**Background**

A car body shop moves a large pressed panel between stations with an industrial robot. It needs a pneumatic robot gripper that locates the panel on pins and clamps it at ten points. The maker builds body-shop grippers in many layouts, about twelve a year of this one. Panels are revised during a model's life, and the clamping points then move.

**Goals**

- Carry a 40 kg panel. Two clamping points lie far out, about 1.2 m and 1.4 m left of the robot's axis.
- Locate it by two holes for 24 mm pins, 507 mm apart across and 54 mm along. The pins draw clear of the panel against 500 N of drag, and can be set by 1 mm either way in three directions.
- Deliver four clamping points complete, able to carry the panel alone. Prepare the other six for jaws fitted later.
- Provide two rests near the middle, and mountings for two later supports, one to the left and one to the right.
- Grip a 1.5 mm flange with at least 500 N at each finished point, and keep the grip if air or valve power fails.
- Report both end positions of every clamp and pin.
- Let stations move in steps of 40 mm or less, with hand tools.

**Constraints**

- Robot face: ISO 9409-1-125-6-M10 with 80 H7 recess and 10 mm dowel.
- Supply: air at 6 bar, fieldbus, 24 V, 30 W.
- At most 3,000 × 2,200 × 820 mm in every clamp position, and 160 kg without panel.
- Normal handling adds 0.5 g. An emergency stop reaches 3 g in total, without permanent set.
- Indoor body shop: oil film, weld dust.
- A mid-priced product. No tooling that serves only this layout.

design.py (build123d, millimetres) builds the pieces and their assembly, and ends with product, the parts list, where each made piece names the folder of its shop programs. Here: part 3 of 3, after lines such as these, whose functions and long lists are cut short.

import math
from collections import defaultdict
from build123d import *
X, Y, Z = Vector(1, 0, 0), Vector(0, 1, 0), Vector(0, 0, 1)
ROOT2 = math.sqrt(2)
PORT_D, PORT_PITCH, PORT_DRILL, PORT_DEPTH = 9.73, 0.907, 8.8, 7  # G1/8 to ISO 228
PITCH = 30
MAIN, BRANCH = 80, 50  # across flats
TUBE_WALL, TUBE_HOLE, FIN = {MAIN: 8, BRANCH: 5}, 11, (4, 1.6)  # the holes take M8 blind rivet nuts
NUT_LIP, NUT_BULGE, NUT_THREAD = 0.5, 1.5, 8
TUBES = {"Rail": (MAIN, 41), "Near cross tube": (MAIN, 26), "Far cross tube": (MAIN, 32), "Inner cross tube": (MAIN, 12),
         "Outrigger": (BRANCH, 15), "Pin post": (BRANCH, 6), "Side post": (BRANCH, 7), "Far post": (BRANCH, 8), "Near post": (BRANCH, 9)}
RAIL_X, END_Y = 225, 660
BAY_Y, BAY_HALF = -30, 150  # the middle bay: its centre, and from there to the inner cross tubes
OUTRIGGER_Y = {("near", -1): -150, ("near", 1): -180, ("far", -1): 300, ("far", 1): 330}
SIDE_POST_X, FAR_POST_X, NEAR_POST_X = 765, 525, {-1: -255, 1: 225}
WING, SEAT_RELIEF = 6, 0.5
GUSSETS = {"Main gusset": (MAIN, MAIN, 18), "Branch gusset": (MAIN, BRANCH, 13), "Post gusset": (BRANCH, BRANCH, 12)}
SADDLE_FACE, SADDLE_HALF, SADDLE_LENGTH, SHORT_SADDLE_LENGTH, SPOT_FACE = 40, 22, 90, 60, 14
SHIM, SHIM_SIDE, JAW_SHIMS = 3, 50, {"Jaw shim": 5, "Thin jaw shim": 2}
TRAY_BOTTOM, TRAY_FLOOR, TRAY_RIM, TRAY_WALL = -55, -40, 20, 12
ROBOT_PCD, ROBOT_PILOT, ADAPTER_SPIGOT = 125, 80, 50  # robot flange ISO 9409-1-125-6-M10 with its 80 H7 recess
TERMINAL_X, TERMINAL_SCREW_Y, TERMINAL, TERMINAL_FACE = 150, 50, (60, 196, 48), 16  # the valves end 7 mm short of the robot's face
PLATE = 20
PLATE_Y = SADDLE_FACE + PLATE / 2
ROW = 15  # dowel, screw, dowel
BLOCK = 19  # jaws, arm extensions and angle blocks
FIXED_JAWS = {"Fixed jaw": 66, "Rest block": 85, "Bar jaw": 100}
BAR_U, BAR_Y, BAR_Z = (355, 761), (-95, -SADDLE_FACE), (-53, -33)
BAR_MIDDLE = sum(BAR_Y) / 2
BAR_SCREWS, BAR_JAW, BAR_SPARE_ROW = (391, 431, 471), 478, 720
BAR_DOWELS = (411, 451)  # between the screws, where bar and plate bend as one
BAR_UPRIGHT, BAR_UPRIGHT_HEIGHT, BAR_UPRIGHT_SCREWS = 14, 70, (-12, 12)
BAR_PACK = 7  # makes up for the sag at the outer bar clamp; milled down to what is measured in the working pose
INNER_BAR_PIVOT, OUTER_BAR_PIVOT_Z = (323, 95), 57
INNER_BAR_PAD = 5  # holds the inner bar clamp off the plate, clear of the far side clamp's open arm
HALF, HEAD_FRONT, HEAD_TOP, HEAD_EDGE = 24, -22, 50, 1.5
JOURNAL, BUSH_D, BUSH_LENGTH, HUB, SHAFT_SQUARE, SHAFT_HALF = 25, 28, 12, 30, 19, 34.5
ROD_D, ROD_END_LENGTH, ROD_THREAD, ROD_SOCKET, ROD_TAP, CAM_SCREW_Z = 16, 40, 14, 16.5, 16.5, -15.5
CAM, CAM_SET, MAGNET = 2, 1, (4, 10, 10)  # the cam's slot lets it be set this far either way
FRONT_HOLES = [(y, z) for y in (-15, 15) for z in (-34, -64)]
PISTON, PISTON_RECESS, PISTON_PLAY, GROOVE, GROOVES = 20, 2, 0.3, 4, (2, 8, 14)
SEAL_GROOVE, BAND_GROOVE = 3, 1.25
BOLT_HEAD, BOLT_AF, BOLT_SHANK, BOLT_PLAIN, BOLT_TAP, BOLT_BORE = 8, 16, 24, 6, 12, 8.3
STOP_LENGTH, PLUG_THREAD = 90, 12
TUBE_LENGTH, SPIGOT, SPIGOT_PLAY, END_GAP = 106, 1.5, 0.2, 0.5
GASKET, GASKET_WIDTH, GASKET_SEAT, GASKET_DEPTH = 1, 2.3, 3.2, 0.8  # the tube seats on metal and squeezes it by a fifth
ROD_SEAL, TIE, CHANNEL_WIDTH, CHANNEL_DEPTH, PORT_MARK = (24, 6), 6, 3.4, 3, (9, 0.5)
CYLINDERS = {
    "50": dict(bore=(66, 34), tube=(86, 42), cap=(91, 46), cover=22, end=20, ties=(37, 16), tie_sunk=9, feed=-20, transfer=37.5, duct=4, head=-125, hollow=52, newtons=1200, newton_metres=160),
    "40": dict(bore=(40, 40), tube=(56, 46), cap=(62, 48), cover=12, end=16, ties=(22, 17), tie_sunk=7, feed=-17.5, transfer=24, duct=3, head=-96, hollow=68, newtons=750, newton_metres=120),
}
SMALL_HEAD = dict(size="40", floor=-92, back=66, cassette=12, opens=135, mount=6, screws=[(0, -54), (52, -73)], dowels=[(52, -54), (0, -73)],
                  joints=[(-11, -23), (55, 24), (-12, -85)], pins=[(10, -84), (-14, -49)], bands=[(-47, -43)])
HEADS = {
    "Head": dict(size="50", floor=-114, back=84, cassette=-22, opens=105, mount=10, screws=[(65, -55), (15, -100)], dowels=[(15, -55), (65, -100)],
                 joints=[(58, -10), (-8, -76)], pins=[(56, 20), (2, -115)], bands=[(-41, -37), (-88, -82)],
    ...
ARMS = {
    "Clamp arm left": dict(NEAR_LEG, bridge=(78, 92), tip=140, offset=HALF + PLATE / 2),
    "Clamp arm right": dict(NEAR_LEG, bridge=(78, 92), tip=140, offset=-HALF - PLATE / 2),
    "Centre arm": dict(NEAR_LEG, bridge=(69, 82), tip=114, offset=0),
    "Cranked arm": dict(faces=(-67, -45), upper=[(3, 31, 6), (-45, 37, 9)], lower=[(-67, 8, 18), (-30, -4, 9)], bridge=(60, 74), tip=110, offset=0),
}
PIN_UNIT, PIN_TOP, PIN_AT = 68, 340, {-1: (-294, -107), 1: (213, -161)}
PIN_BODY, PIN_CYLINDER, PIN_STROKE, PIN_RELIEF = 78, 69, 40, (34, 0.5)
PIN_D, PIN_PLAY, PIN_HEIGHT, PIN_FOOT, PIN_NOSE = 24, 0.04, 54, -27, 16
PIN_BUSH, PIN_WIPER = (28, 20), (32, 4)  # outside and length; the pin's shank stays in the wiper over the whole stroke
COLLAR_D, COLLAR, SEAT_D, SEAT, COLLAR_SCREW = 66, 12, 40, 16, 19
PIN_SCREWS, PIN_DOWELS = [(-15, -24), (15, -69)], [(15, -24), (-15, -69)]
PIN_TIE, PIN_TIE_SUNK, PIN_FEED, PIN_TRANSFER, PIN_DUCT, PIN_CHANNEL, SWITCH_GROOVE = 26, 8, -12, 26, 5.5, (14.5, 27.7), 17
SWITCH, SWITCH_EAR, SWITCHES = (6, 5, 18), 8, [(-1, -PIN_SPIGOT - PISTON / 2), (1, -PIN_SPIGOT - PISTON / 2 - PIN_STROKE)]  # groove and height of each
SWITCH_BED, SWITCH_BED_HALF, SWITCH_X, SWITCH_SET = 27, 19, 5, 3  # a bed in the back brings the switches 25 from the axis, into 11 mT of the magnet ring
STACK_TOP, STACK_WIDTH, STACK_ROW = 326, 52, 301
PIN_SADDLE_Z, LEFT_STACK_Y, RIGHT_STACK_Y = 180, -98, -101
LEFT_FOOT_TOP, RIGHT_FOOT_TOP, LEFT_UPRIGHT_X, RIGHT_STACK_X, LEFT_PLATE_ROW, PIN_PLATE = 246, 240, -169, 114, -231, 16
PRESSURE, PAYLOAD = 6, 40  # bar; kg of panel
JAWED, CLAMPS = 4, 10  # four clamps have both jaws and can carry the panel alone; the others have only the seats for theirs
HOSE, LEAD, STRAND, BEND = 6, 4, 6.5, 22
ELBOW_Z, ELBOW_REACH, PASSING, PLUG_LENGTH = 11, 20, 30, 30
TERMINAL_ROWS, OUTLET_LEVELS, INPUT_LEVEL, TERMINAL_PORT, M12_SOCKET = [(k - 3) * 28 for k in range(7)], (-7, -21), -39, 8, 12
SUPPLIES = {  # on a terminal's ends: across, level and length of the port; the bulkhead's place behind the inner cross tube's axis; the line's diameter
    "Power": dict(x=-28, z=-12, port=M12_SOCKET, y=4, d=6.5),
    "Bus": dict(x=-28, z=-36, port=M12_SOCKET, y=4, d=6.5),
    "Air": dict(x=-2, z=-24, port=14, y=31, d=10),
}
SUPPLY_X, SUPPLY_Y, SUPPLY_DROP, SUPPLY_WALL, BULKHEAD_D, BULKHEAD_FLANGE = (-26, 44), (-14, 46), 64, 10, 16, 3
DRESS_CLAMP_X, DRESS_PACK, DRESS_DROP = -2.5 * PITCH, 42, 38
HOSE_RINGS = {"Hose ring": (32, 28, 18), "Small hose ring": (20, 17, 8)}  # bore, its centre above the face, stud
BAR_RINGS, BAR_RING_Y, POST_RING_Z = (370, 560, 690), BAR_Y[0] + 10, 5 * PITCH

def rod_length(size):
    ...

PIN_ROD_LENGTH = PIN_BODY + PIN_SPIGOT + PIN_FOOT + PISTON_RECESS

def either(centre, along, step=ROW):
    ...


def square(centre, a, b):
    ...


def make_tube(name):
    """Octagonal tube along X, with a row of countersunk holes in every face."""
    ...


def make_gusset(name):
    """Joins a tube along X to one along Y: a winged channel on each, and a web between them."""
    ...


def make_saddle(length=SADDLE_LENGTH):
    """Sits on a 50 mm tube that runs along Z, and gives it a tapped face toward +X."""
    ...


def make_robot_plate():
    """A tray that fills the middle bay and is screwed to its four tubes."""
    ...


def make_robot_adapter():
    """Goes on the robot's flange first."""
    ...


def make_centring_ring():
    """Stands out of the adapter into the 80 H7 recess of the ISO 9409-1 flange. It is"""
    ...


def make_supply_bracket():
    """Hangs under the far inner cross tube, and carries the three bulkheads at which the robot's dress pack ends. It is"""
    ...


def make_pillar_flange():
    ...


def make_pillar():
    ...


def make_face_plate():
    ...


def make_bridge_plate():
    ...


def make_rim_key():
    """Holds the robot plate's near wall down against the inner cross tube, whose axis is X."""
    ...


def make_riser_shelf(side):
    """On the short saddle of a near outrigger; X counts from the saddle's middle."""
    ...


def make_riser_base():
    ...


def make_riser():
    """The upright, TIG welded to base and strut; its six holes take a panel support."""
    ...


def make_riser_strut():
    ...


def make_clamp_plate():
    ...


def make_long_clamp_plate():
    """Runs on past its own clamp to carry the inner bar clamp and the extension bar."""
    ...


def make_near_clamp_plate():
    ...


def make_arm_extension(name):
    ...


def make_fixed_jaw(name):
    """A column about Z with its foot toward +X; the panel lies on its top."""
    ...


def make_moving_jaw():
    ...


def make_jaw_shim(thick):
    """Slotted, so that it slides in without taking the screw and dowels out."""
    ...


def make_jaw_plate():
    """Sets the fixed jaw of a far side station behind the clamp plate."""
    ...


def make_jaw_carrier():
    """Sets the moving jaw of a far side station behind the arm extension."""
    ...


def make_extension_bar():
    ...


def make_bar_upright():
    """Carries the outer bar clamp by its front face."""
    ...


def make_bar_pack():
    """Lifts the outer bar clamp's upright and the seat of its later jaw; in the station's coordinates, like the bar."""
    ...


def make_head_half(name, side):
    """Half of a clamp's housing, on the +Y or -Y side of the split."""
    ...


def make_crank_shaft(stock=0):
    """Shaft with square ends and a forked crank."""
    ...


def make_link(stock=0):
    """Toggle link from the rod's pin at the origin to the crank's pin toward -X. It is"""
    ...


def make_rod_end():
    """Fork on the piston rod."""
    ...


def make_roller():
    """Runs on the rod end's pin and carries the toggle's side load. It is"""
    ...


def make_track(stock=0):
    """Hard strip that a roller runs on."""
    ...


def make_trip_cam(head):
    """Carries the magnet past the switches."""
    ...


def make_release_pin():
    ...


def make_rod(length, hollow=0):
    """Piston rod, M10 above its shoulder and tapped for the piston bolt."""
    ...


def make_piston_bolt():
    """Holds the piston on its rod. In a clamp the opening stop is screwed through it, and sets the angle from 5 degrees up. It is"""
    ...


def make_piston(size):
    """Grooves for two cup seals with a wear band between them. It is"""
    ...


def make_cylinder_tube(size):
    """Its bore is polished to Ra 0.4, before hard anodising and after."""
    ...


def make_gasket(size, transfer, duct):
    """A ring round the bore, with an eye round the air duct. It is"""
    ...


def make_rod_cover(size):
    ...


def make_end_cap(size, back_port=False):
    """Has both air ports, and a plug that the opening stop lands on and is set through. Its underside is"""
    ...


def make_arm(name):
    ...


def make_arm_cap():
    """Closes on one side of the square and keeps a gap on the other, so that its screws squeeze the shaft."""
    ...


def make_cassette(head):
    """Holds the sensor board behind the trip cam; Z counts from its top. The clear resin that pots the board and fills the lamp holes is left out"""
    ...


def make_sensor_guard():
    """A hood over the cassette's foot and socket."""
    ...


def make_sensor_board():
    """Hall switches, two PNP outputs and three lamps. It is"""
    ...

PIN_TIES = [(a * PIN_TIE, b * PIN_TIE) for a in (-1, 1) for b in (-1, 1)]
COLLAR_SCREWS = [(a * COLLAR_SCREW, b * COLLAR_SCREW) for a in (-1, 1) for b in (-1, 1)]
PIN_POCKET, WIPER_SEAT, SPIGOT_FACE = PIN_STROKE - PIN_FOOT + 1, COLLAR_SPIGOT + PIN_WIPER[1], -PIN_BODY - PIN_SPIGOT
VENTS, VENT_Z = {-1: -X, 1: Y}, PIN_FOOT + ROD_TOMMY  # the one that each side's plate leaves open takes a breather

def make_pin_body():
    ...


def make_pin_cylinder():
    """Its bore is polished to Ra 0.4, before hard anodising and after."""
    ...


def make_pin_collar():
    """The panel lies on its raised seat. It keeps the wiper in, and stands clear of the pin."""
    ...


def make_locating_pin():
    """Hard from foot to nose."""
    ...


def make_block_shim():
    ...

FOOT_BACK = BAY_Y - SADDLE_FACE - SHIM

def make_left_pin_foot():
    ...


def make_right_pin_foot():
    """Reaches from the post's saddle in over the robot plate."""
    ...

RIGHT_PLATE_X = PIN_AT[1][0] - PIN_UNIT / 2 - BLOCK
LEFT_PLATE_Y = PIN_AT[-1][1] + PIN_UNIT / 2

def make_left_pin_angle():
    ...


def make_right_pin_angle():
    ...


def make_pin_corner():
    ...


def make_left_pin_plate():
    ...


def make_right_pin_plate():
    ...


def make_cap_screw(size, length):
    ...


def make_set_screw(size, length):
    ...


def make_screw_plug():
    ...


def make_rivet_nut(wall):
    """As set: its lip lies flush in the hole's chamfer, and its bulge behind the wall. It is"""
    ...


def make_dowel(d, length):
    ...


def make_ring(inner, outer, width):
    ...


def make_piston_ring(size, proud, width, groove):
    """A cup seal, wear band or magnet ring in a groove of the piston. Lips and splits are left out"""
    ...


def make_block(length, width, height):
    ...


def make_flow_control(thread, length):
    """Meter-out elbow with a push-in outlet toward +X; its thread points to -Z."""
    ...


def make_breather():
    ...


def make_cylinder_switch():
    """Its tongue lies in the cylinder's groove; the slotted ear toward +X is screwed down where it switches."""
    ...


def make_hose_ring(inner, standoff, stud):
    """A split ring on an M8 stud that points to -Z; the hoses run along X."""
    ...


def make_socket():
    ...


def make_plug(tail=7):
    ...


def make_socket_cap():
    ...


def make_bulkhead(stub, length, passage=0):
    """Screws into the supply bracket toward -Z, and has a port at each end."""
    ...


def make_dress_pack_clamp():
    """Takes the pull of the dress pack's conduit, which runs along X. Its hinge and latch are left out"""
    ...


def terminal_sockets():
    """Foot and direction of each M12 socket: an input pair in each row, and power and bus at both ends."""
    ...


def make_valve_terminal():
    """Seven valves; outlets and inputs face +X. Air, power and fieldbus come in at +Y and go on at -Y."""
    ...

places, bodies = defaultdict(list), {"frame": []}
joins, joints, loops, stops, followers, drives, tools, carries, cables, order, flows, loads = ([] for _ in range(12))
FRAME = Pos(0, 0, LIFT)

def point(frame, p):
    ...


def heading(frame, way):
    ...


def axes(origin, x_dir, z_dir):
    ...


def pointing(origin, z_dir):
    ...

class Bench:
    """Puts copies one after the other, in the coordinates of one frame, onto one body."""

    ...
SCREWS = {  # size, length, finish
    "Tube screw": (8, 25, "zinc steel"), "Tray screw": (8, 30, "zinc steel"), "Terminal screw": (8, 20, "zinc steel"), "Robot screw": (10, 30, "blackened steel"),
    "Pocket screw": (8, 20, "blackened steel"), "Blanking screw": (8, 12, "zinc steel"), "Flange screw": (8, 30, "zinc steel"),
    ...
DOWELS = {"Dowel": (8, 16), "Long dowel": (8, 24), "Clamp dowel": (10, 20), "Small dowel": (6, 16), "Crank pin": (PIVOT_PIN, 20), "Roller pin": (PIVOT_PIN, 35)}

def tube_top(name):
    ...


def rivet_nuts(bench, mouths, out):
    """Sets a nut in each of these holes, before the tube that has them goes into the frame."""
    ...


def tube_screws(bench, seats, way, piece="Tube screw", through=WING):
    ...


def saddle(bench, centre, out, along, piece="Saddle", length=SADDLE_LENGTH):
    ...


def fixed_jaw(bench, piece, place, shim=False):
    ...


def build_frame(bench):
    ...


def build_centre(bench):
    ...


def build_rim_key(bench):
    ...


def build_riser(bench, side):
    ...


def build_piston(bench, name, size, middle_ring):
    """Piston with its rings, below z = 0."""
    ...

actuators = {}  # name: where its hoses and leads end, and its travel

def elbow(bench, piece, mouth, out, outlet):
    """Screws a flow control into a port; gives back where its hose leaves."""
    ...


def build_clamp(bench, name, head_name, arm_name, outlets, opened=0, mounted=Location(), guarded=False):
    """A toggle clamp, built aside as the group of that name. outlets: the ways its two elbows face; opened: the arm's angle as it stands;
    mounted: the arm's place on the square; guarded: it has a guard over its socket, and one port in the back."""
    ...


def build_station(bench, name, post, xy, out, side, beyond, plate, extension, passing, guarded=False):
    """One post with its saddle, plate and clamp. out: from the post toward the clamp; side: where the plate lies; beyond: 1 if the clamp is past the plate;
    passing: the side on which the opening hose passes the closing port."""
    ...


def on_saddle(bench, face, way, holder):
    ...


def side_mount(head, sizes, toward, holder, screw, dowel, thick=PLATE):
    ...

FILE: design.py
def build_bar(station, holder):
    station.dowels("Dowel", [(u, -PLATE_Y, BAR_Z[0]) for u in BAR_DOWELS], -Z, holder, 15)
    station.put("Extension bar", way=Z)
    station.screws("Plate screw", [(u, -PLATE_Y, -72) for u in BAR_SCREWS], Z)
    fixed_jaw(station, "Bar jaw", Pos(BAR_JAW, BAR_MIDDLE, BAR_Z[1]))
    station.step([station.add("Small hose ring", axes((u, BAR_RING_Y, BAR_Z[0]), X, -Z)) for u in BAR_RINGS], -Z, 12)
    middle = BAR_U[1] - BAR_UPRIGHT / 2
    station.put("Bar pack", Pos(0, 0, BAR_Z[1]), Z)
    station.put("Bar upright", Pos(middle, BAR_MIDDLE, BAR_Z[1] + BAR_PACK), Z)
    station.screws("Pack screw", [(middle, BAR_MIDDLE + y, BAR_Z[0]) for y in BAR_UPRIGHT_SCREWS], Z)

    inner = station.at(axes((INNER_BAR_PIVOT[0], HALF + INNER_BAR_PAD - SADDLE_FACE, INNER_BAR_PIVOT[1]), -X, Z))
    outer = station.at(Pos(BAR_U[1] - HEAD_FRONT, BAR_MIDDLE, OUTER_BAR_PIVOT_Z + BAR_PACK))
    for there, name, head, arm_name, opened, mounted, outlets in (
        (inner, "inner bar clamp", "Round head", "Centre arm", 90, Rot(0, -90, 0), (Y, Y)),
        (outer, "outer bar clamp", "Square head", "Cranked arm", 108, Rot(0, -90, 0) * Rot(0, 0, 180), (-Y, -Y)),
    ):
        arm, lever = build_clamp(there, name, head, arm_name, outlets, opened, mounted)
        tools.append({"on": lever, "at": point(arm.frame, (sum(ARMS[arm_name]["faces"]) / 2, 0, ARMS[arm_name]["tip"] - 2)), "payload_kg": PAYLOAD / CLAMPS})
        if there is inner:
            arm.dowels("Long dowel", [(ARMS[arm_name]["faces"][0] - 4, 0, ARMS[arm_name]["tip"] - 8)], X, lever, 20)
            there.bring(name, -Y)
            side_mount(there, HEADS[head], -Y, holder, "Small clamp screw", "Small dowel", PLATE + INNER_BAR_PAD)
        else:
            there.bring(name, X)
            there.screws("Front screw", [(HEAD_FRONT - BAR_UPRIGHT, y, z) for y, z in FRONT_HOLES], X)


def build_pin_unit(bench, name, side):
    unit = bench.at(Pos(*PIN_AT[side], PIN_TOP)).aside(name)
    body = unit.put("Pin body")
    unit.fit("Pin bush", Pos(0, 0, -WIPER_SEAT - PIN_BUSH[1]), Z, body, "press")
    unit.fit("Pin wiper", Pos(0, 0, -WIPER_SEAT), Z, body, "press", 10)
    unit.fit("Rod seal", Pos(0, 0, SPIGOT_FACE + PIN_RELIEF[1]), -Z, body, "press", 12)
    vent = VENTS[side]
    moving = unit.at(body=name)
    moving.put("Pin rod", axes(Z * PIN_FOOT, vent.cross(Z), Z), -Z, 100)
    moving.put("Locating pin", way=Z, travel=35)
    piston = build_piston(moving.at(Pos(0, 0, SPIGOT_FACE)), name, "40", "Magnet ring")
    unit.put("Breather", pointing(vent * PIN_UNIT / 2 + Z * VENT_Z, vent), vent, 10)
    collar = unit.put("Pin collar", way=Z, travel=60)
    unit.screws("Collar screw", [(x, y, COLLAR - 4) for x, y in COLLAR_SCREWS], -Z)
    top = -PIN_BODY
    unit.put("Pin gasket", Pos(0, 0, top + (GASKET + GASKET_DEPTH) / 2), -Z, 30)
    under = top - PIN_CYLINDER
    cylinder = unit.put("Pin cylinder", Pos(0, 0, top), -Z, 30)
    unit.screws("Cylinder screw", [(x, y, under + PIN_TIE_SUNK) for x, y in PIN_TIES], Z)
    ends = [elbow(unit, "Small flow control", Vector(x, 0, under), -Z, Y) for x in (PIN_FEED, PIN_TRANSFER)]
    chambers = [(PIN_FEED, 0, SPIGOT_FACE - PISTON - 5), (PIN_CHANNEL[0] + 2, 0, top + CHANNEL_DEPTH / 2)]
    flows.extend({"of": "air", "bar": PRESSURE, "in": point(FRAME, end - way * 2), "out": point(unit.frame, room), "bore": 2} for (end, way), room in zip(ends, chambers))
    for groove, z in SWITCHES:
        switch = unit.at(axes((groove * SWITCH_X, SWITCH_BED, top + z), X * groove, Z * groove))
        switch.put("Cylinder switch", way=Y, travel=10)
        switch.screws("Short screw", [(SWITCH_EAR, 3, 0)], -Y)
        ends.append(switch.end((0, SWITCH[1] / 2, -groove * SWITCH[2] / 2), Z * -groove))
    joints.append({"name": name, "type": "slide", "on": "frame", "moves": name, "at": point(unit.frame, (0, 0, 0)), "axis": [0, 0, 1], "range": [-PIN_STROKE, 0]})
    stops.extend([{"joint": name, "at": 0, "between": [piston, body]}, {"joint": name, "at": -PIN_STROKE, "between": [piston, cylinder]}])
    drives.append({"joint": name, "by": [cylinder, piston], "rated": CYLINDERS["40"]["newtons"], "peak": CYLINDERS["40"]["newtons"], "speed": 100, "brake": False})
    carries.append(collar)
    actuators[name] = dict(ends=ends, travel=(-PIN_STROKE, 0))


def block_joint(bench, face, way, a, b, thick, holder, shim):
    """Two dowels and four screws through a leg of that thickness; face is where the leg ends."""
    bench.dowels("Long dowel" if shim else "Dowel", either(face, b), way, holder, 35)
    bench.screws("Plate screw" if shim else "Block screw", square(Vector(face) - way * thick, a, b), way)

def build_pin_stack(bench, side):
    """Three shim packs set a pin: in Y between saddle and foot, in Z under the angle, and in X behind it."""
    name = "left pin" if side < 0 else "right pin"
    saddle(bench, (side * RAIL_X, BAY_Y, PIN_SADDLE_Z), -Y, Z)
    bench.put("Block shim", axes((side * RAIL_X, FOOT_BACK, PIN_SADDLE_Z), Z * -side, Y), -Y, 10)
    foot = bench.put("Left pin foot" if side < 0 else "Right pin foot", Pos(-RAIL_X, 0, 0) if side < 0 else Location(), -Y, 30)
    on_saddle(bench, Vector(side * RAIL_X, FOOT_BACK, PIN_SADDLE_Z), Y, foot)
    head = bench.aside(name + " head")
    x, y = PIN_AT[side]
    plate = head.put("Left pin plate" if side < 0 else "Right pin plate")
    build_pin_unit(head, name, side)
    out, along, thick = (Y, -X, PIN_PLATE) if side < 0 else (-X, -Y, BLOCK)
    head.bring(name, -out, 30)
    face = Vector(x, y, PIN_TOP) + out * PIN_UNIT / 2
    head.dowels("Dowel", [face + along * u + Z * z for u, z in PIN_DOWELS], -out, plate, 30)
    head.screws("Short block screw" if side < 0 else "Block screw", [face + out * thick + along * u + Z * z for u, z in PIN_SCREWS], -out)
    if side < 0:
        bench.put("Block shim", Pos(-RAIL_X, LEFT_STACK_Y, LEFT_FOOT_TOP), Z, 10)
        angle = bench.put("Left pin angle", Pos(0, LEFT_STACK_Y, 0), Z, 20)
        block_joint(bench, (-RAIL_X, LEFT_STACK_Y, LEFT_FOOT_TOP + SHIM), -Z, X, Y, BLOCK, angle, True)
        corner = head.put("Pin corner", way=Y, travel=20)
        block_joint(head, (LEFT_PLATE_ROW, LEFT_PLATE_Y + PIN_PLATE, STACK_ROW), -Y, X, Z, PIN_PLATE, corner, False)
        bench.put("Block shim", axes((LEFT_UPRIGHT_X, LEFT_STACK_Y, STACK_ROW), Y, -X), -X, 10)
        bench.bring(name + " head", Z, 200)
        block_joint(bench, (LEFT_UPRIGHT_X, LEFT_STACK_Y, STACK_ROW), -X, Y, Z, BLOCK, angle, True)
    else:
        bottom = RIGHT_FOOT_TOP + SHIM
        bench.put("Block shim", Pos(RIGHT_STACK_X, RIGHT_STACK_Y, RIGHT_FOOT_TOP), Z, 10)
        angle = bench.put("Right pin angle", Pos(0, RIGHT_STACK_Y, 0), Z, 20)
        bench.dowels("Long dowel", either((RIGHT_STACK_X + ROW, RIGHT_STACK_Y, bottom), Y), -Z, angle, 35)
        bench.screws("Plate screw", either((RIGHT_STACK_X - ROW, RIGHT_STACK_Y, bottom + BLOCK), Y), -Z)
        bench.put("Block shim", axes((RIGHT_PLATE_X, RIGHT_STACK_Y, STACK_ROW), Y, -X), X, 10)
        bench.bring(name + " head", X, 120)
        block_joint(bench, (RIGHT_PLATE_X - SHIM, RIGHT_STACK_Y, STACK_ROW), X, Y, Z, BLOCK, angle, True)


def run(d, corners):
    """A hose or lead along these corners, each taken with the bending radius."""
    through = [(corners[0], corners[1] - corners[0])]
    for a, b, c in zip(corners, corners[1:], corners[2:]):
        u, v = (b - a).normalized(), (c - b).normalized()
        back = BEND * d / HOSE * math.tan(math.radians(u.get_angle(v)) / 2)
        through += [(b - u * back, u), (b + v * back, v)] if back > 0.5 else []
    through.append((corners[-1], corners[-1] - corners[-2]))
    cables.append({"d": d, "finish": "light grey plastic" if d == HOSE else "grey plastic", "through": [["frame", point(FRAME, p), heading(FRAME, w)] for p, w in through]})


def hose_rings(bench, places_on_axis, along, out, af):
    mouths = [Vector(p) + out * af / 2 for p in places_on_axis]
    rivet_nuts(bench, mouths, out)
    bench.step([bench.add("Hose ring", axes(m, along, out)) for m in mouths], out, 22)


def plug_in(bench, piece, foot, out):
    """Screws a plug onto the socket that stands there; gives back where its lead leaves."""
    bench.put(piece, pointing(foot, out), out, M12_SOCKET)
    return foot + out * PLUG_LENGTH


def build_supply(bench):
    """Air, power and bus run from the bulkheads to the right valve terminal, and from its other end on to the left one."""
    tube, under = bench.at(Pos(0, BAY_Y + BAY_HALF, 0)), -MAIN / 2
    bracket = tube.aside("supply bracket")
    bracket.put("Supply bracket")
    for name, line in SUPPLIES.items():
        bracket.put(f"{name} bulkhead", axes((SUPPLY_X[1], line["y"], TRAY_BOTTOM + line["z"]), Y, X), X, 30)
    tube.bring("supply bracket", -Z, 30)
    tube_screws(tube, either(Z * (under - WING), X, PITCH / 2), Z)
    tube.put("Dress pack clamp", Pos(DRESS_CLAMP_X, 0, under), -Z, 30)
    tube_screws(tube, either((DRESS_CLAMP_X, 0, under - WING), X, PITCH), Z)
    across = BAY_Y - TERMINAL[1] / 2 - PLUG_LENGTH - 26
    for name, line in SUPPLIES.items():
        x, y, z = TERMINAL_X + line["x"], BAY_Y + BAY_HALF + line["y"], TRAY_BOTTOM + line["z"]
        ports = [(Vector(SUPPLY_X[1] + BULKHEAD_FLANGE, y, z), X), *((Vector(side * x, BAY_Y + end * TERMINAL[1] / 2, z), Y * end) for side, end in ((1, 1), (1, -1), (-1, -1)))]
        source, right_in, right_out, left_in = (foot + out * line["port"] if name == "Air" else plug_in(bench, f"{name} plug", foot, out) for foot, out in ports)
        run(line["d"], [source, Vector(x, y, z), right_in])
        run(line["d"], [right_out, Vector(x, across, z), Vector(-x, across, z), left_in])
        if name != "Air":
            plug_in(bench, "Socket cap", Vector(-x, BAY_Y + TERMINAL[1] / 2, z), Y)


def build_harness(bench, side):
    """Each cylinder has its own row on the valve terminal. Its two hoses and its lead lie one over the other, in a lane of their own."""
    word, standoff = "left" if side < 0 else "right", HOSE_RINGS["Hose ring"][1]
    behind = (Y - Z) / ROOT2
    low, main, arm = -MAIN / 2 - standoff, behind * (MAIN / 2 + standoff), behind * (BRANCH / 2 + standoff)
    near_y, far_y = OUTRIGGER_Y["near", side], OUTRIGGER_Y["far", side]
    hose_rings(bench, [(side * RAIL_X, k * PITCH, 0) for k in (-19, -14, -9, 5, 8, 14, 19)], Y, -Z, MAIN)
    for y in (near_y, far_y):
        hose_rings(bench, [(side * (RAIL_X + k * PITCH), y, 0) for k in (7, 15)], X, behind, BRANCH)
    hose_rings(bench, [(side * k * PITCH, END_Y, 0) for k in (10.5, 14.5)], X, behind, MAIN)
    if side < 0:
        hose_rings(bench, [(-SIDE_POST_X, far_y, POST_RING_Z)], X, Y, BRANCH)

    def lay(name, row, route):
        """route gives the corners of strand k, whose lane lies that far up, between the terminal and its last straight."""
        ends, face = actuators[name]["ends"], Vector(side * (TERMINAL_X + TERMINAL_FACE), BAY_Y + TERMINAL_ROWS[row], TRAY_BOTTOM)
        piece, spread = ("Twin sensor plug", (2.5, -2.5)) if name.endswith("pin") else ("Sensor plug", (0,))
        tail = plug_in(bench, piece, face + Z * INPUT_LEVEL, X * side)
        starts = [face + X * side * TERMINAL_PORT + Z * z for z in OUTLET_LEVELS] + [tail + Z * z for z in spread]
        for k, (start, (end, way)) in enumerate(zip(starts, ends)):
            run(HOSE if k < 2 else LEAD, [start, *map(Vector, route(start, k, (1 - k) * STRAND, end, way)), end])

    def under_rail(start, lane, up, *ys):
        x = side * (RAIL_X + lane * STRAND)
        return [(x, start.Y, start.Z), *((x, y, low + up) for y in ys)]

    def behind_outrigger(y, lane, up, *xs):
        return [(side * x, y + arm.Y + lane * STRAND, arm.Z + up) for x in xs]

    def to_clamp(name, k, end, way, aside=Y):
        """A hose meets its elbow head on; a lead rises past the cylinder's side."""
        feed, toward_post = actuators[name]["ends"][0]
        return [end + way * 32] if k < 2 else [feed + toward_post * 30 + aside * 60 - Z * 10, end + aside * 35 - Z * 60, end - Z * 30]

    def near(start, k, up, end, way):
        x = side * RAIL_X
        aside = [(x - 95 + up, -END_Y - 20, low + up), (x - 95 + up, -END_Y - 60, low + 25 + up)] if side < 0 else [(x + 40 - up, -END_Y - 50, low + up)]
        back_port = [(x - 95, end.Y + 60, end.Z)] if side < 0 and k == 1 else []
        return [*under_rail(start, 0, up, -8 * PITCH, -20 * PITCH), *aside, *back_port, *to_clamp(f"near {word} clamp", k, end, way, X * side)]

    def far(start, k, up, end, way):
        y = END_Y + main.Y
        return [*under_rail(start, -1.5, up, 4 * PITCH, 20 * PITCH), (side * (RAIL_X - 1.5 * STRAND), y, low + up), (side * 300, y, main.Z + up), (side * (500 + 20 * k), y, main.Z + up),
                *to_clamp(f"far {word} clamp", k, end, way, X * -side)]

    def near_side(start, k, up, end, way):
        x = side * (RAIL_X + 60)
        return [(x - side * 30, start.Y, start.Z), (x + side * 25, near_y + arm.Y, low + up), *behind_outrigger(near_y, 0, up, 400, 760), *to_clamp(f"near side {word} clamp", k, end, way)]

    def far_outrigger(start, lane, up, last):
        y = far_y + arm.Y + lane * STRAND
        return [*under_rail(start, 0.5 - lane, up, 4 * PITCH, y), (side * 290, y, low + up), *behind_outrigger(far_y, lane, up, 400, last)]

    def far_side(start, k, up, end, way):
        return [*far_outrigger(start, -1, up, 790 if side < 0 else 760), *to_clamp(f"far side {word} clamp", k, end, way)]

    def up_to_bar(start, lane, up):
        """Up behind the gusset, through the ring on the post, and on behind the far side clamp's cylinder."""
        x, y, z = SIDE_POST_X - 50 - up, far_y + BRANCH / 2 + standoff + (lane - 0.5) * STRAND, POST_RING_Z + up
        turn, past = SIDE_POST_X + 25 - 3 * lane, y + 63
        return [*far_outrigger(start, lane, up, x), (-x, y, z), (-turn, y, z), (-turn - 55, past, z)], past, z

    def inner_bar(start, k, up, end, way):
        corners, y, z = up_to_bar(start, 0, up)
        return [*corners, *([(-SIDE_POST_X - 230, y, z), end + way * 32] if k < 2 else [(end.X + 20, y, z), end + way * 55])]

    def outer_bar(start, k, up, end, way):
        corners, y, z = up_to_bar(start, 1, up)
        level = tube_top("Side post") + BAR_Z[0] - HOSE_RINGS["Small hose ring"][1] + up
        rings = [(-SIDE_POST_X - 260, y, z), *((-SIDE_POST_X - u, far_y - BAR_RING_Y, level) for u in (BAR_RINGS[0] - 20, BAR_RINGS[-1] + 15))]
        return [*corners, *rings, *([(end.X, y, level), (end.X, y, end.Z)] if k < 2 else [(end.X, y, level - 20), (end.X, end.Y, level - 20)])]

    def pin(start, k, up, end, way):
        """Out under the rail, and up beside the pin's post."""
        x, y, z = side * (RAIL_X + MAIN / 2 + 25 + k * 8), BAY_Y + 26, (122, 112, 100, 90)[k]
        drop = end + way * 26 if k < 2 else end
        return [(side * (RAIL_X + 10), start.Y, start.Z), (x, y, start.Z), (x, y, z), (drop.X, drop.Y, z), *([drop] if k < 2 else [])]

    lay(f"near {word} clamp", 0, near)
    lay(f"near side {word} clamp", 1, near_side)
    lay(f"{word} pin", 2, pin)
    lay(f"far side {word} clamp", 3, far_side)
    if side < 0:
        lay("inner bar clamp", 4, inner_bar)
        lay("outer bar clamp", 5, outer_bar)
    else:
        for y in TERMINAL_ROWS[4:6]:
            plug_in(bench, "Socket cap", Vector(TERMINAL_X + TERMINAL_FACE, BAY_Y + y, TRAY_BOTTOM + INPUT_LEVEL), X)
    lay(f"far {word} clamp", 6, far)


def build():
    bench = Bench(FRAME, order)
    build_frame(bench)
    build_rim_key(bench)
    for side, word in ((-1, "left"), (1, "right")):
        build_riser(bench, side)
        build_pin_stack(bench, side)
        build_station(bench, f"near {word} clamp", "Near post", (NEAR_POST_X[side], -END_Y), -Y, side, -1, "Near clamp plate", "Long arm extension", side, side < 0)
        build_station(bench, f"near side {word} clamp", "Side post", (side * SIDE_POST_X, OUTRIGGER_Y["near", side]), X * side, side, 1, "Clamp plate", "Short arm extension", -side)
        station, holder = build_station(bench, f"far side {word} clamp", "Side post", (side * SIDE_POST_X, OUTRIGGER_Y["far", side]), X * side, side, -side,
                                        "Long clamp plate" if side < 0 else "Clamp plate", "Short arm extension", 1)
        if side < 0:
            build_bar(station, holder)
        station, _ = build_station(bench, f"far {word} clamp", "Far post", (side * FAR_POST_X, END_Y), Y, -side, 1, "Clamp plate", "Middle arm extension", -side)
        spare = saddle(station, Z * -SADDLE_LENGTH / 2, Y * side, Z)
        spare.screws("Blanking screw", square(X * SADDLE_FACE, Y, Z), -X)
    build_centre(bench)
    build_supply(bench)
    for side in (-1, 1):
        build_harness(bench, side)


def made(function, material, finish, *sizes, **more):
    return dict(make=lambda: function(*sizes), material=material, finish=finish, **more)


def bought(function, name, *sizes, **more):
    return dict(make=lambda: function(*sizes), bought=name, **more)


def thread(male, d, pitch, start, end):
    return [{"male": male, "d": d, "pitch": pitch, "from": [0, 0, start], "to": [0, 0, end]}]


def rod_threads(length):
    return thread(True, 10, 1.5, 3, ROD_THREAD) + thread(False, 12, 1.5, -length, ROD_TAP - length)


PROFILE, PLATE_ALLOY, BRIGHT, BLACK = "aluminium 6063-T6", "aluminium 6061-T6", "aluminium", "blackened steel"
STRONG_ALLOY = "aluminium 7075-T6"  # for the slender pieces that each clamp stroke bends
PIECES = {
    **{name: made(make_tube, PLATE_ALLOY if name == "Outrigger" else PROFILE, BRIGHT, name) for name in TUBES},
    **{name: made(make_gusset, PLATE_ALLOY, BRIGHT, name) for name in GUSSETS},
    "Saddle": made(make_saddle, PROFILE, BRIGHT),
    "Short saddle": made(make_saddle, PROFILE, "black anodised aluminium", SHORT_SADDLE_LENGTH),
    "Robot plate": made(make_robot_plate, PLATE_ALLOY, "dark grey anodised aluminium"),
    "Robot adapter": made(make_robot_adapter, PLATE_ALLOY, BRIGHT),
    "Centring ring": made(make_centring_ring, PLATE_ALLOY, BRIGHT),
    "Supply bracket": made(make_supply_bracket, PLATE_ALLOY, BRIGHT),
    "Pillar flange": made(make_pillar_flange, PLATE_ALLOY, BRIGHT),
    "Pillar": made(make_pillar, PLATE_ALLOY, "grey anodised aluminium"),
    "Face plate": made(make_face_plate, PLATE_ALLOY, "grey anodised aluminium"),
    "Bridge plate": made(make_bridge_plate, PLATE_ALLOY, BRIGHT),
    "Rim key": made(make_rim_key, PLATE_ALLOY, "black anodised aluminium"),
    "Riser shelf left": made(make_riser_shelf, PLATE_ALLOY, "black anodised aluminium", -1),
    "Riser shelf right": made(make_riser_shelf, PLATE_ALLOY, "black anodised aluminium", 1),
    "Riser base": made(make_riser_base, PLATE_ALLOY, BRIGHT),
    "Riser": made(make_riser, PLATE_ALLOY, BRIGHT),
    "Riser strut": made(make_riser_strut, PLATE_ALLOY, BRIGHT),
    "Clamp plate": made(make_clamp_plate, PLATE_ALLOY, BRIGHT),
    "Long clamp plate": made(make_long_clamp_plate, STRONG_ALLOY, BRIGHT),
    "Near clamp plate": made(make_near_clamp_plate, PLATE_ALLOY, BRIGHT),
    **{name: made(make_arm_extension, material, finish, name) for name, material, finish in (
        ("Short arm extension", STRONG_ALLOY, BRIGHT), ("Middle arm extension", STRONG_ALLOY, BRIGHT), ("Long arm extension", "steel C45", "zinc steel"))},
    **{name: made(make_fixed_jaw, "steel C45", BLACK, name) for name in FIXED_JAWS},
    "Moving jaw": made(make_moving_jaw, "steel C45", BLACK),
    **{name: made(make_jaw_shim, "stainless steel 304", "steel", thick) for name, thick in JAW_SHIMS.items()},
    "Jaw plate": made(make_jaw_plate, PLATE_ALLOY, BRIGHT),
    "Jaw carrier": made(make_jaw_carrier, PLATE_ALLOY, BRIGHT),
    "Extension bar": made(make_extension_bar, PLATE_ALLOY, BRIGHT),
    "Bar upright": made(make_bar_upright, PLATE_ALLOY, BRIGHT),
    "Bar pack": made(make_bar_pack, PLATE_ALLOY, BRIGHT),
    **{f"{name} {word}": made(make_head_half, PLATE_ALLOY, BRIGHT, name, side) for name in HEADS for side, word in ((-1, "base"), (1, "lid"))},
    "Crank shaft": made(make_crank_shaft, "alloy steel 42CrMo4", BLACK),
    "Toggle link": made(make_link, "alloy steel 42CrMo4", BLACK),
    "Rod end": made(make_rod_end, "alloy steel 42CrMo4", BLACK, threads=thread(False, 10, 1.5, -ROD_END_LENGTH, ROD_SOCKET - ROD_END_LENGTH)),
    "Roller": made(make_roller, "tool steel O1", "steel"),
    "Roller track": made(make_track, "tool steel O1", "steel"),
    "Trip cam 50": made(make_trip_cam, "stainless steel 304", "steel", HEADS["Head"]),
    "Trip cam 40": made(make_trip_cam, "stainless steel 304", "steel", SMALL_HEAD),
    "Release pin": made(make_release_pin, "stainless steel 420", "steel"),
    **{f"Piston rod {size}": made(make_rod, "steel C45", "chrome", rod_length(size), c["hollow"], threads=rod_threads(rod_length(size))) for size, c in CYLINDERS.items()},
    "Piston bolt": made(make_piston_bolt, "alloy steel 42CrMo4", BLACK,
                        threads=thread(True, 12, 1.5, BOLT_PLAIN, BOLT_SHANK) + thread(False, 8, 1.25, -BOLT_HEAD, BOLT_TAP - BOLT_HEAD)),
    **{f"Piston {size}": made(make_piston, PLATE_ALLOY, BRIGHT, size) for size in CYLINDERS},
    **{f"Cylinder tube {size}": made(make_cylinder_tube, PROFILE, "grey anodised aluminium", size) for size in CYLINDERS},
    **{f"Tube gasket {size}": made(make_gasket, "rubber NBR", "black rubber", size, c["transfer"], c["duct"]) for size, c in CYLINDERS.items()},
    **{f"Rod cover {size}": made(make_rod_cover, PLATE_ALLOY, BRIGHT, size) for size in CYLINDERS},
    **{f"End cap {size}": made(make_end_cap, PLATE_ALLOY, BRIGHT, size, threads=thread(False, 12, 1.5, -c["end"], SPIGOT)) for size, c in CYLINDERS.items()},
    "Back port end cap": made(make_end_cap, PLATE_ALLOY, BRIGHT, "50", True, threads=thread(False, 12, 1.5, -CYLINDERS["50"]["end"], SPIGOT)),
    "Sensor guard": made(make_sensor_guard, "PA12", "grey plastic"),
    **{name: made(make_arm, "steel C45", BLACK, name) for name in ARMS},
    "Arm cap": made(make_arm_cap, "steel C45", BLACK),
    "Sensor cassette": made(make_cassette, "PA12", "black plastic", HEADS["Head"]),
    "Small sensor cassette": made(make_cassette, "PA12", "black plastic", SMALL_HEAD),
    "Sensor board": made(make_sensor_board, "FR4", "green"),
    "Pin body": made(make_pin_body, PLATE_ALLOY, BRIGHT),
    "Pin cylinder": made(make_pin_cylinder, PLATE_ALLOY, "grey anodised aluminium"),
    "Pin gasket": made(make_gasket, "rubber NBR", "black rubber", "40", PIN_TRANSFER, PIN_DUCT),
    "Pin collar": made(make_pin_collar, "stainless steel 303", "steel"),
    "Pin rod": made(make_rod, "steel C45", "chrome", PIN_ROD_LENGTH, threads=rod_threads(PIN_ROD_LENGTH)),
    "Locating pin": made(make_locating_pin, "tool steel O1", "gold", threads=thread(False, 10, 1.5, PIN_FOOT, PIN_FOOT + ROD_SOCKET)),
    "Block shim": made(make_block_shim, "stainless steel 304", "steel"),
    "Left pin foot": made(make_left_pin_foot, PLATE_ALLOY, BRIGHT),
    "Right pin foot": made(make_right_pin_foot, PLATE_ALLOY, BRIGHT),
    "Left pin angle": made(make_left_pin_angle, PLATE_ALLOY, BRIGHT),
    "Right pin angle": made(make_right_pin_angle, PLATE_ALLOY, BRIGHT),
    "Pin corner": made(make_pin_corner, PLATE_ALLOY, BRIGHT),
    "Left pin plate": made(make_left_pin_plate, PLATE_ALLOY, BRIGHT),
    "Right pin plate": made(make_right_pin_plate, PLATE_ALLOY, BRIGHT),
    **{name: bought(make_cap_screw, f"ISO4762 M{size}x{length}", size, length, finish=finish, **({"hosted": True} if name == "Robot screw" else {}))
       for name, (size, length, finish) in SCREWS.items()},
    **{name: bought(make_dowel, f"ISO2338 {d}x{length}", d, length) for name, (d, length) in DOWELS.items() if name.endswith("owel")},
    **{name: bought(make_dowel, f"hardened dowel pin DIN 6325 {d}x{length}, m6", d, length, material="bearing steel 100Cr6", finish="steel", grams=round(0.6 * length))
       for name, (d, length) in DOWELS.items() if name.endswith("pin")},
    **{f"Rivet nut {af}": bought(make_rivet_nut, f"thin-head blind rivet nut M8 for a wall of {wall} mm", wall, material="steel", finish="zinc steel", grams=5, set=True,
                                 threads=thread(False, 8, 1.25, -wall - NUT_BULGE, -wall - NUT_BULGE - NUT_THREAD)) for af, wall in TUBE_WALL.items()},
    "Opening stop, thread lock": bought(make_set_screw, f"long set screw DIN 913 M8x{STOP_LENGTH}", 8, STOP_LENGTH, material="steel", finish=BLACK, grams=28,
                                        threads=thread(True, 8, 1.25, 0, -STOP_LENGTH)),
    "Screw plug": bought(make_screw_plug, "screw plug DIN 908 M12x1.5 with captive seal", material="steel", finish="zinc steel", grams=12, threads=thread(True, 12, 1.5, 0, -PLUG_THREAD)),
    "Shaft bush": bought(make_ring, "PTFE-lined wrapped bush 25x28x12", JOURNAL, BUSH_D, BUSH_LENGTH, material="bronze", finish="bronze", grams=11),
    "Pin bush": bought(make_ring, "oil-filled sintered bronze bush 24x28x20", PIN_D, *PIN_BUSH, material="bronze", finish="bronze", grams=22),
    "Pin wiper": bought(make_ring, "rod wiper 24x32x4, NBR", PIN_D - 0.9, *PIN_WIPER, material="rubber NBR", finish="black rubber", grams=2),
    "Breather": bought(make_breather, "sintered breather M5", material="brass", finish="brass", grams=2, threads=thread(True, 5, 0.8, 0, -4)),
    "Rod seal": bought(make_ring, "pneumatic rod seal with wiper 16x24x6, NBR", ROD_D - 1, *ROD_SEAL, material="rubber NBR", finish="black rubber", grams=2),
    **{f"Cup seal {size}": bought(make_piston_ring, f"pneumatic piston cup seal, size {size}, NBR", size, 0.45, 3, SEAL_GROOVE, material="rubber NBR", finish="black rubber", grams=2) for size in CYLINDERS},
    **{f"Wear band {size}": bought(make_piston_ring, f"split PTFE piston wear band, size {size}", size, -0.05, 3.8, BAND_GROOVE, material="PTFE", finish="white plastic", grams=2, flexible=True) for size in CYLINDERS},
    "Magnet ring": bought(make_piston_ring, "split piston magnet ring of rubber-bonded NdFeB, size 40", "40", -0.05, 3.8, BAND_GROOVE, material="rubber NBR", finish="black rubber", grams=2),
    "Cam magnet": bought(make_block, "block magnet NdFeB 10x10x4, magnetised along its length", *reversed(MAGNET), material="steel", finish="chrome", grams=3),
    "Flow control": bought(make_flow_control, "meter-out flow control elbow G1/8 with sealing ring, 6 mm push-in", PORT_D, 5.5, material="brass", finish="chrome", grams=22, threads=thread(True, PORT_D, PORT_PITCH, 0, -5.5)),
    "Small flow control": bought(make_flow_control, "meter-out flow control elbow M5 with sealing ring, 6 mm push-in", 5, 3.5, material="brass", finish="chrome", grams=14, threads=thread(True, 5, 0.8, 0, -3.5)),
    "Sensor socket": bought(make_socket, "M12 A-coded panel connector, 4 pins, 4 A", material="brass", finish="chrome", grams=12, threads=thread(True, 12, 1, 3, 12)),
    **{name: bought(make_plug, f"M12 {kind}, IP67", tail, material="PA6", finish="black plastic", grams=14, threads=thread(False, 12, 1, 4, M12_SOCKET)) for name, kind, tail in (
        ("Sensor plug", "A-coded cable plug, 4 pins, 4 A", 7), ("Twin sensor plug", "A-coded cable plug for two leads, 4 pins, 4 A", 11),
        ("Power plug", "L-coded cable plug, 5 pins, 12 A", 9), ("Bus plug", "D-coded cable plug, 4 pins, shielded", 9))},
    "Socket cap": bought(make_socket_cap, "M12 sealing cap, IP67", material="PA6", finish="black plastic", grams=1, threads=thread(False, 12, 1, 4, M12_SOCKET)),
    "Cylinder switch": bought(make_cylinder_switch, "screw-on cylinder proximity switch, 2.4 mT, PNP, 24 V 10 mA", material="PA6", finish="black plastic", grams=3),
    **{name: bought(make_hose_ring, f"screw-in hose ring {inner} mm, M8 stud", inner, standoff, stud, material="PA6", finish="grey plastic", grams=inner // 5, threads=thread(True, 8, 1.25, 0, -stud))
       for name, (inner, standoff, stud) in HOSE_RINGS.items()},
    "Valve terminal": bought(make_valve_terminal, "fieldbus valve terminal, seven 5/2 double-solenoid valves, 16 inputs, 24 V 15 W, IP65", material="aluminium", finish="dark grey paint", grams=2100,
                             threads=[{"male": True, "d": 12, "pitch": 1, "from": list(foot + way * 3), "to": list(foot + way * M12_SOCKET)} for foot, way in terminal_sockets()]),
    **{f"{name} bulkhead": bought(make_bulkhead, f"M12 {code} bulkhead connector, M16x1.5, IP67", 12, M12_SOCKET, material="brass", finish="chrome", grams=25,
                                  threads=thread(True, BULKHEAD_D, 1.5, 0, -SUPPLY_WALL) + thread(True, 12, 1, BULKHEAD_FLANGE + 3, BULKHEAD_FLANGE + M12_SOCKET))
       for name, code in (("Power", "L-coded"), ("Bus", "D-coded"))},
    "Air bulkhead": bought(make_bulkhead, "bulkhead union M16x1.5, 10 mm push-in", 14, SUPPLIES["Air"]["port"], 8, material="brass", finish="chrome", grams=35, threads=thread(True, BULKHEAD_D, 1.5, 0, -SUPPLY_WALL)),
    "Dress pack clamp": bought(make_dress_pack_clamp, "conduit clamp NW 36 with foot", material="aluminium", finish=BRIGHT, grams=110),
}


def folder(name):
    return name.lower().replace(" ", "_")


def copies(name):
    piece = PIECES[name]["make"]()
    return [piece.moved(place) for place in places[name]]


if __name__ == "__main__":
    build()
    assembly = Compound(children=[
        *copies("Rail"),  # Rail
        *copies("Near cross tube"),  # Near cross tube
        *copies("Far cross tube"),  # Far cross tube
        *copies("Inner cross tube"),  # Inner cross tube
        *copies("Outrigger"),  # Outrigger
        *copies("Pin post"),  # Pin post
        *copies("Side post"),  # Side post
        *copies("Far post"),  # Far post
        *copies("Near post"),  # Near post
        *copies("Main gusset"),  # Main gusset
        *copies("Branch gusset"),  # Branch gusset
        *copies("Post gusset"),  # Post gusset
        *copies("Saddle"),  # Saddle
        *copies("Short saddle"),  # Short saddle
        *copies("Robot plate"),  # Robot plate
        *copies("Robot adapter"),  # Robot adapter
        *copies("Centring ring"),  # Centring ring
        *copies("Supply bracket"),  # Supply bracket
        *copies("Pillar flange"),  # Pillar flange
        *copies("Pillar"),  # Pillar
        *copies("Face plate"),  # Face plate
        *copies("Bridge plate"),  # Bridge plate
        *copies("Rim key"),  # Rim key
        *copies("Riser shelf left"),  # Riser shelf left
        *copies("Riser shelf right"),  # Riser shelf right
        *copies("Riser"),  # Riser
        *copies("Riser base"),  # Riser base
        *copies("Riser strut"),  # Riser strut
        *copies("Clamp plate"),  # Clamp plate
        *copies("Long clamp plate"),  # Long clamp plate
        *copies("Near clamp plate"),  # Near clamp plate
        *copies("Short arm extension"),  # Short arm extension
        *copies("Middle arm extension"),  # Middle arm extension
        *copies("Long arm extension"),  # Long arm extension
        *copies("Fixed jaw"),  # Fixed jaw
        *copies("Rest block"),  # Rest block
        *copies("Bar jaw"),  # Bar jaw
        *copies("Moving jaw"),  # Moving jaw
        *copies("Jaw shim"),  # Jaw shim
        *copies("Thin jaw shim"),  # Thin jaw shim
        *copies("Jaw plate"),  # Jaw plate
        *copies("Jaw carrier"),  # Jaw carrier
        *copies("Extension bar"),  # Extension bar
        *copies("Bar upright"),  # Bar upright
        *copies("Bar pack"),  # Bar pack
        *copies("Head base"),  # Head base
        *copies("Head lid"),  # Head lid
        *copies("Round head base"),  # Round head base
        *copies("Round head lid"),  # Round head lid
        *copies("Square head base"),  # Square head base
        *copies("Square head lid"),  # Square head lid
        *copies("Crank shaft"),  # Crank shaft
        *copies("Toggle link"),  # Toggle link
        *copies("Rod end"),  # Rod end
        *copies("Roller"),  # Roller
        *copies("Roller track"),  # Roller track
        *copies("Trip cam 50"),  # Trip cam 50
        *copies("Trip cam 40"),  # Trip cam 40
        *copies("Release pin"),  # Release pin
        *copies("Piston rod 50"),  # Piston rod 50
        *copies("Piston rod 40"),  # Piston rod 40
        *copies("Piston bolt"),  # Piston bolt
        *copies("Piston 50"),  # Piston 50
        *copies("Piston 40"),  # Piston 40
        *copies("Cylinder tube 50"),  # Cylinder tube 50
        *copies("Cylinder tube 40"),  # Cylinder tube 40
        *copies("Tube gasket 50"),  # Tube gasket 50
        *copies("Tube gasket 40"),  # Tube gasket 40
        *copies("Rod cover 50"),  # Rod cover 50
        *copies("Rod cover 40"),  # Rod cover 40
        *copies("End cap 50"),  # End cap 50
        *copies("End cap 40"),  # End cap 40
        *copies("Back port end cap"),  # Back port end cap
        *copies("Sensor guard"),  # Sensor guard
        *copies("Clamp arm left"),  # Clamp arm left
        *copies("Clamp arm right"),  # Clamp arm right
        *copies("Centre arm"),  # Centre arm
        *copies("Cranked arm"),  # Cranked arm
        *copies("Arm cap"),  # Arm cap
        *copies("Sensor cassette"),  # Sensor cassette
        *copies("Small sensor cassette"),  # Small sensor cassette
        *copies("Sensor board"),  # Sensor board
        *copies("Pin body"),  # Pin body
        *copies("Pin cylinder"),  # Pin cylinder
        *copies("Pin gasket"),  # Pin gasket
        *copies("Pin collar"),  # Pin collar
        *copies("Pin rod"),  # Pin rod
        *copies("Locating pin"),  # Locating pin
        *copies("Block shim"),  # Block shim
        *copies("Left pin foot"),  # Left pin foot
        *copies("Right pin foot"),  # Right pin foot
        *copies("Left pin angle"),  # Left pin angle
        *copies("Right pin angle"),  # Right pin angle
        *copies("Pin corner"),  # Pin corner
        *copies("Left pin plate"),  # Left pin plate
        *copies("Right pin plate"),  # Right pin plate
        *copies("Tube screw"),  # Tube screw
        *copies("Tray screw"),  # Tray screw
        *copies("Terminal screw"),  # Terminal screw
        *copies("Robot screw"),  # Robot screw
        *copies("Pocket screw"),  # Pocket screw
        *copies("Blanking screw"),  # Blanking screw
        *copies("Flange screw"),  # Flange screw
        *copies("Adapter screw"),  # Adapter screw
        *copies("Face plate screw"),  # Face plate screw
        *copies("Sunk screw"),  # Sunk screw
        *copies("Short block screw"),  # Short block screw

        *copies("Block screw"),  # Block screw
        *copies("Plate screw"),  # Plate screw
        *copies("Pack screw"),  # Pack screw
        *copies("Arm screw"),  # Arm screw
        *copies("Clamp screw"),  # Clamp screw
        *copies("Small clamp screw"),  # Small clamp screw
        *copies("Front screw"),  # Front screw
        *copies("Head screw"),  # Head screw
        *copies("Cassette screw"),  # Cassette screw
        *copies("Cassette flange screw"),  # Cassette flange screw
        *copies("Short screw"),  # Short screw
        *copies("Cam screw, thread lock"),  # Cam screw, thread lock
        *copies("Cap screw"),  # Cap screw
        *copies("Tie rod 50"),  # Tie rod 50
        *copies("Tie rod 40"),  # Tie rod 40
        *copies("Collar screw"),  # Collar screw
        *copies("Cylinder screw"),  # Cylinder screw
        *copies("Dowel"),  # Dowel
        *copies("Long dowel"),  # Long dowel
        *copies("Clamp dowel"),  # Clamp dowel
        *copies("Small dowel"),  # Small dowel
        *copies("Crank pin"),  # Crank pin
        *copies("Roller pin"),  # Roller pin
        *copies("Rivet nut 80"),  # Rivet nut 80
        *copies("Rivet nut 50"),  # Rivet nut 50
        *copies("Opening stop, thread lock"),  # Opening stop, thread lock
        *copies("Screw plug"),  # Screw plug
        *copies("Shaft bush"),  # Shaft bush
        *copies("Pin bush"),  # Pin bush
        *copies("Pin wiper"),  # Pin wiper
        *copies("Breather"),  # Breather
        *copies("Rod seal"),  # Rod seal
        *copies("Cup seal 50"),  # Cup seal 50
        *copies("Cup seal 40"),  # Cup seal 40
        *copies("Wear band 50"),  # Wear band 50
        *copies("Wear band 40"),  # Wear band 40
        *copies("Magnet ring"),  # Magnet ring
        *copies("Cam magnet"),  # Cam magnet
        *copies("Flow control"),  # Flow control
        *copies("Small flow control"),  # Small flow control
        *copies("Sensor socket"),  # Sensor socket
        *copies("Sensor plug"),  # Sensor plug
        *copies("Twin sensor plug"),  # Twin sensor plug
        *copies("Power plug"),  # Power plug
        *copies("Bus plug"),  # Bus plug
        *copies("Socket cap"),  # Socket cap
        *copies("Cylinder switch"),  # Cylinder switch
        *copies("Hose ring"),  # Hose ring
        *copies("Small hose ring"),  # Small hose ring
        *copies("Valve terminal"),  # Valve terminal
        *copies("Power bulkhead"),  # Power bulkhead
        *copies("Bus bulkhead"),  # Bus bulkhead
        *copies("Air bulkhead"),  # Air bulkhead
        *copies("Dress pack clamp"),  # Dress pack clamp
    ])

    clamps = [name for name in actuators if name.endswith("clamp")]
    product = {
        "name": "Multi-clamp pneumatic robot gripper",
        "yearly": 12,
        "pieces": {name: {**({} if "bought" in piece else {"folder": folder(name)}), **{k: v for k, v in piece.items() if k != "make"}} for name, piece in PIECES.items()},
        "bodies": bodies,
        "joins": joins,
        "joints": joints,
        "loops": loops,
        "stops": stops,
        "followers": followers,
        "drives": drives,
        "tools": tools,
        # Supply: the robot's dress pack brings air at 6 bar, the fieldbus and two 24 V rails to the three bulkheads of the supply bracket.
        # A 10 mm hose, a power lead and a bus lead run from there to the right valve terminal, and from that on to the left one.
        # Rail US, 24 V 1 A: the fieldbus nodes, ten sensor boards (30 mA each) and four cylinder switches, each on its own lead; an M12 socket takes a cylinder's two inputs.
        # Rail UA, 24 V 1 A: the solenoids. The cell's stop circuit cuts it; the valves then keep their state and the toggles stay locked.
        # Each cylinder has its own 5/2 valve and two hoses, with a meter-out flow control at each port.
        "cables": cables,
        "order": order,
        "show": [
            {"move": {**{f"{name} piston": actuators[name]["travel"][0] for name in clamps}, "left pin": -PIN_STROKE, "right pin": -PIN_STROKE}, "seconds": 1.5},
            {"move": {"left pin": 0, "right pin": 0}, "seconds": 1},
            {"move": {f"{name} piston": actuators[name]["travel"][1] for name in clamps}, "seconds": 2},
            {"move": {f"{name} piston": 0 for name in clamps}, "seconds": 1.5},
        ],
        "carries": [{"on": carries, "newtons": round(PAYLOAD * 9.81)}],
        "stands": False,
        "mounted": ["Robot adapter-1"],
        "part_of": "industrial robot",
        "spec": {
            "grams": 125000,
            "volts": 24,
            "watts": 30,
            "flows": flows,
            "mates": [["Robot adapter-1", f"PCD {ROBOT_PCD}"]],
            "loads": loads + [{"in": f"{piece}-1", "bar": PRESSURE} for piece in ("Cylinder tube 50", "Cylinder tube 40", "Pin cylinder")],
        },
    }
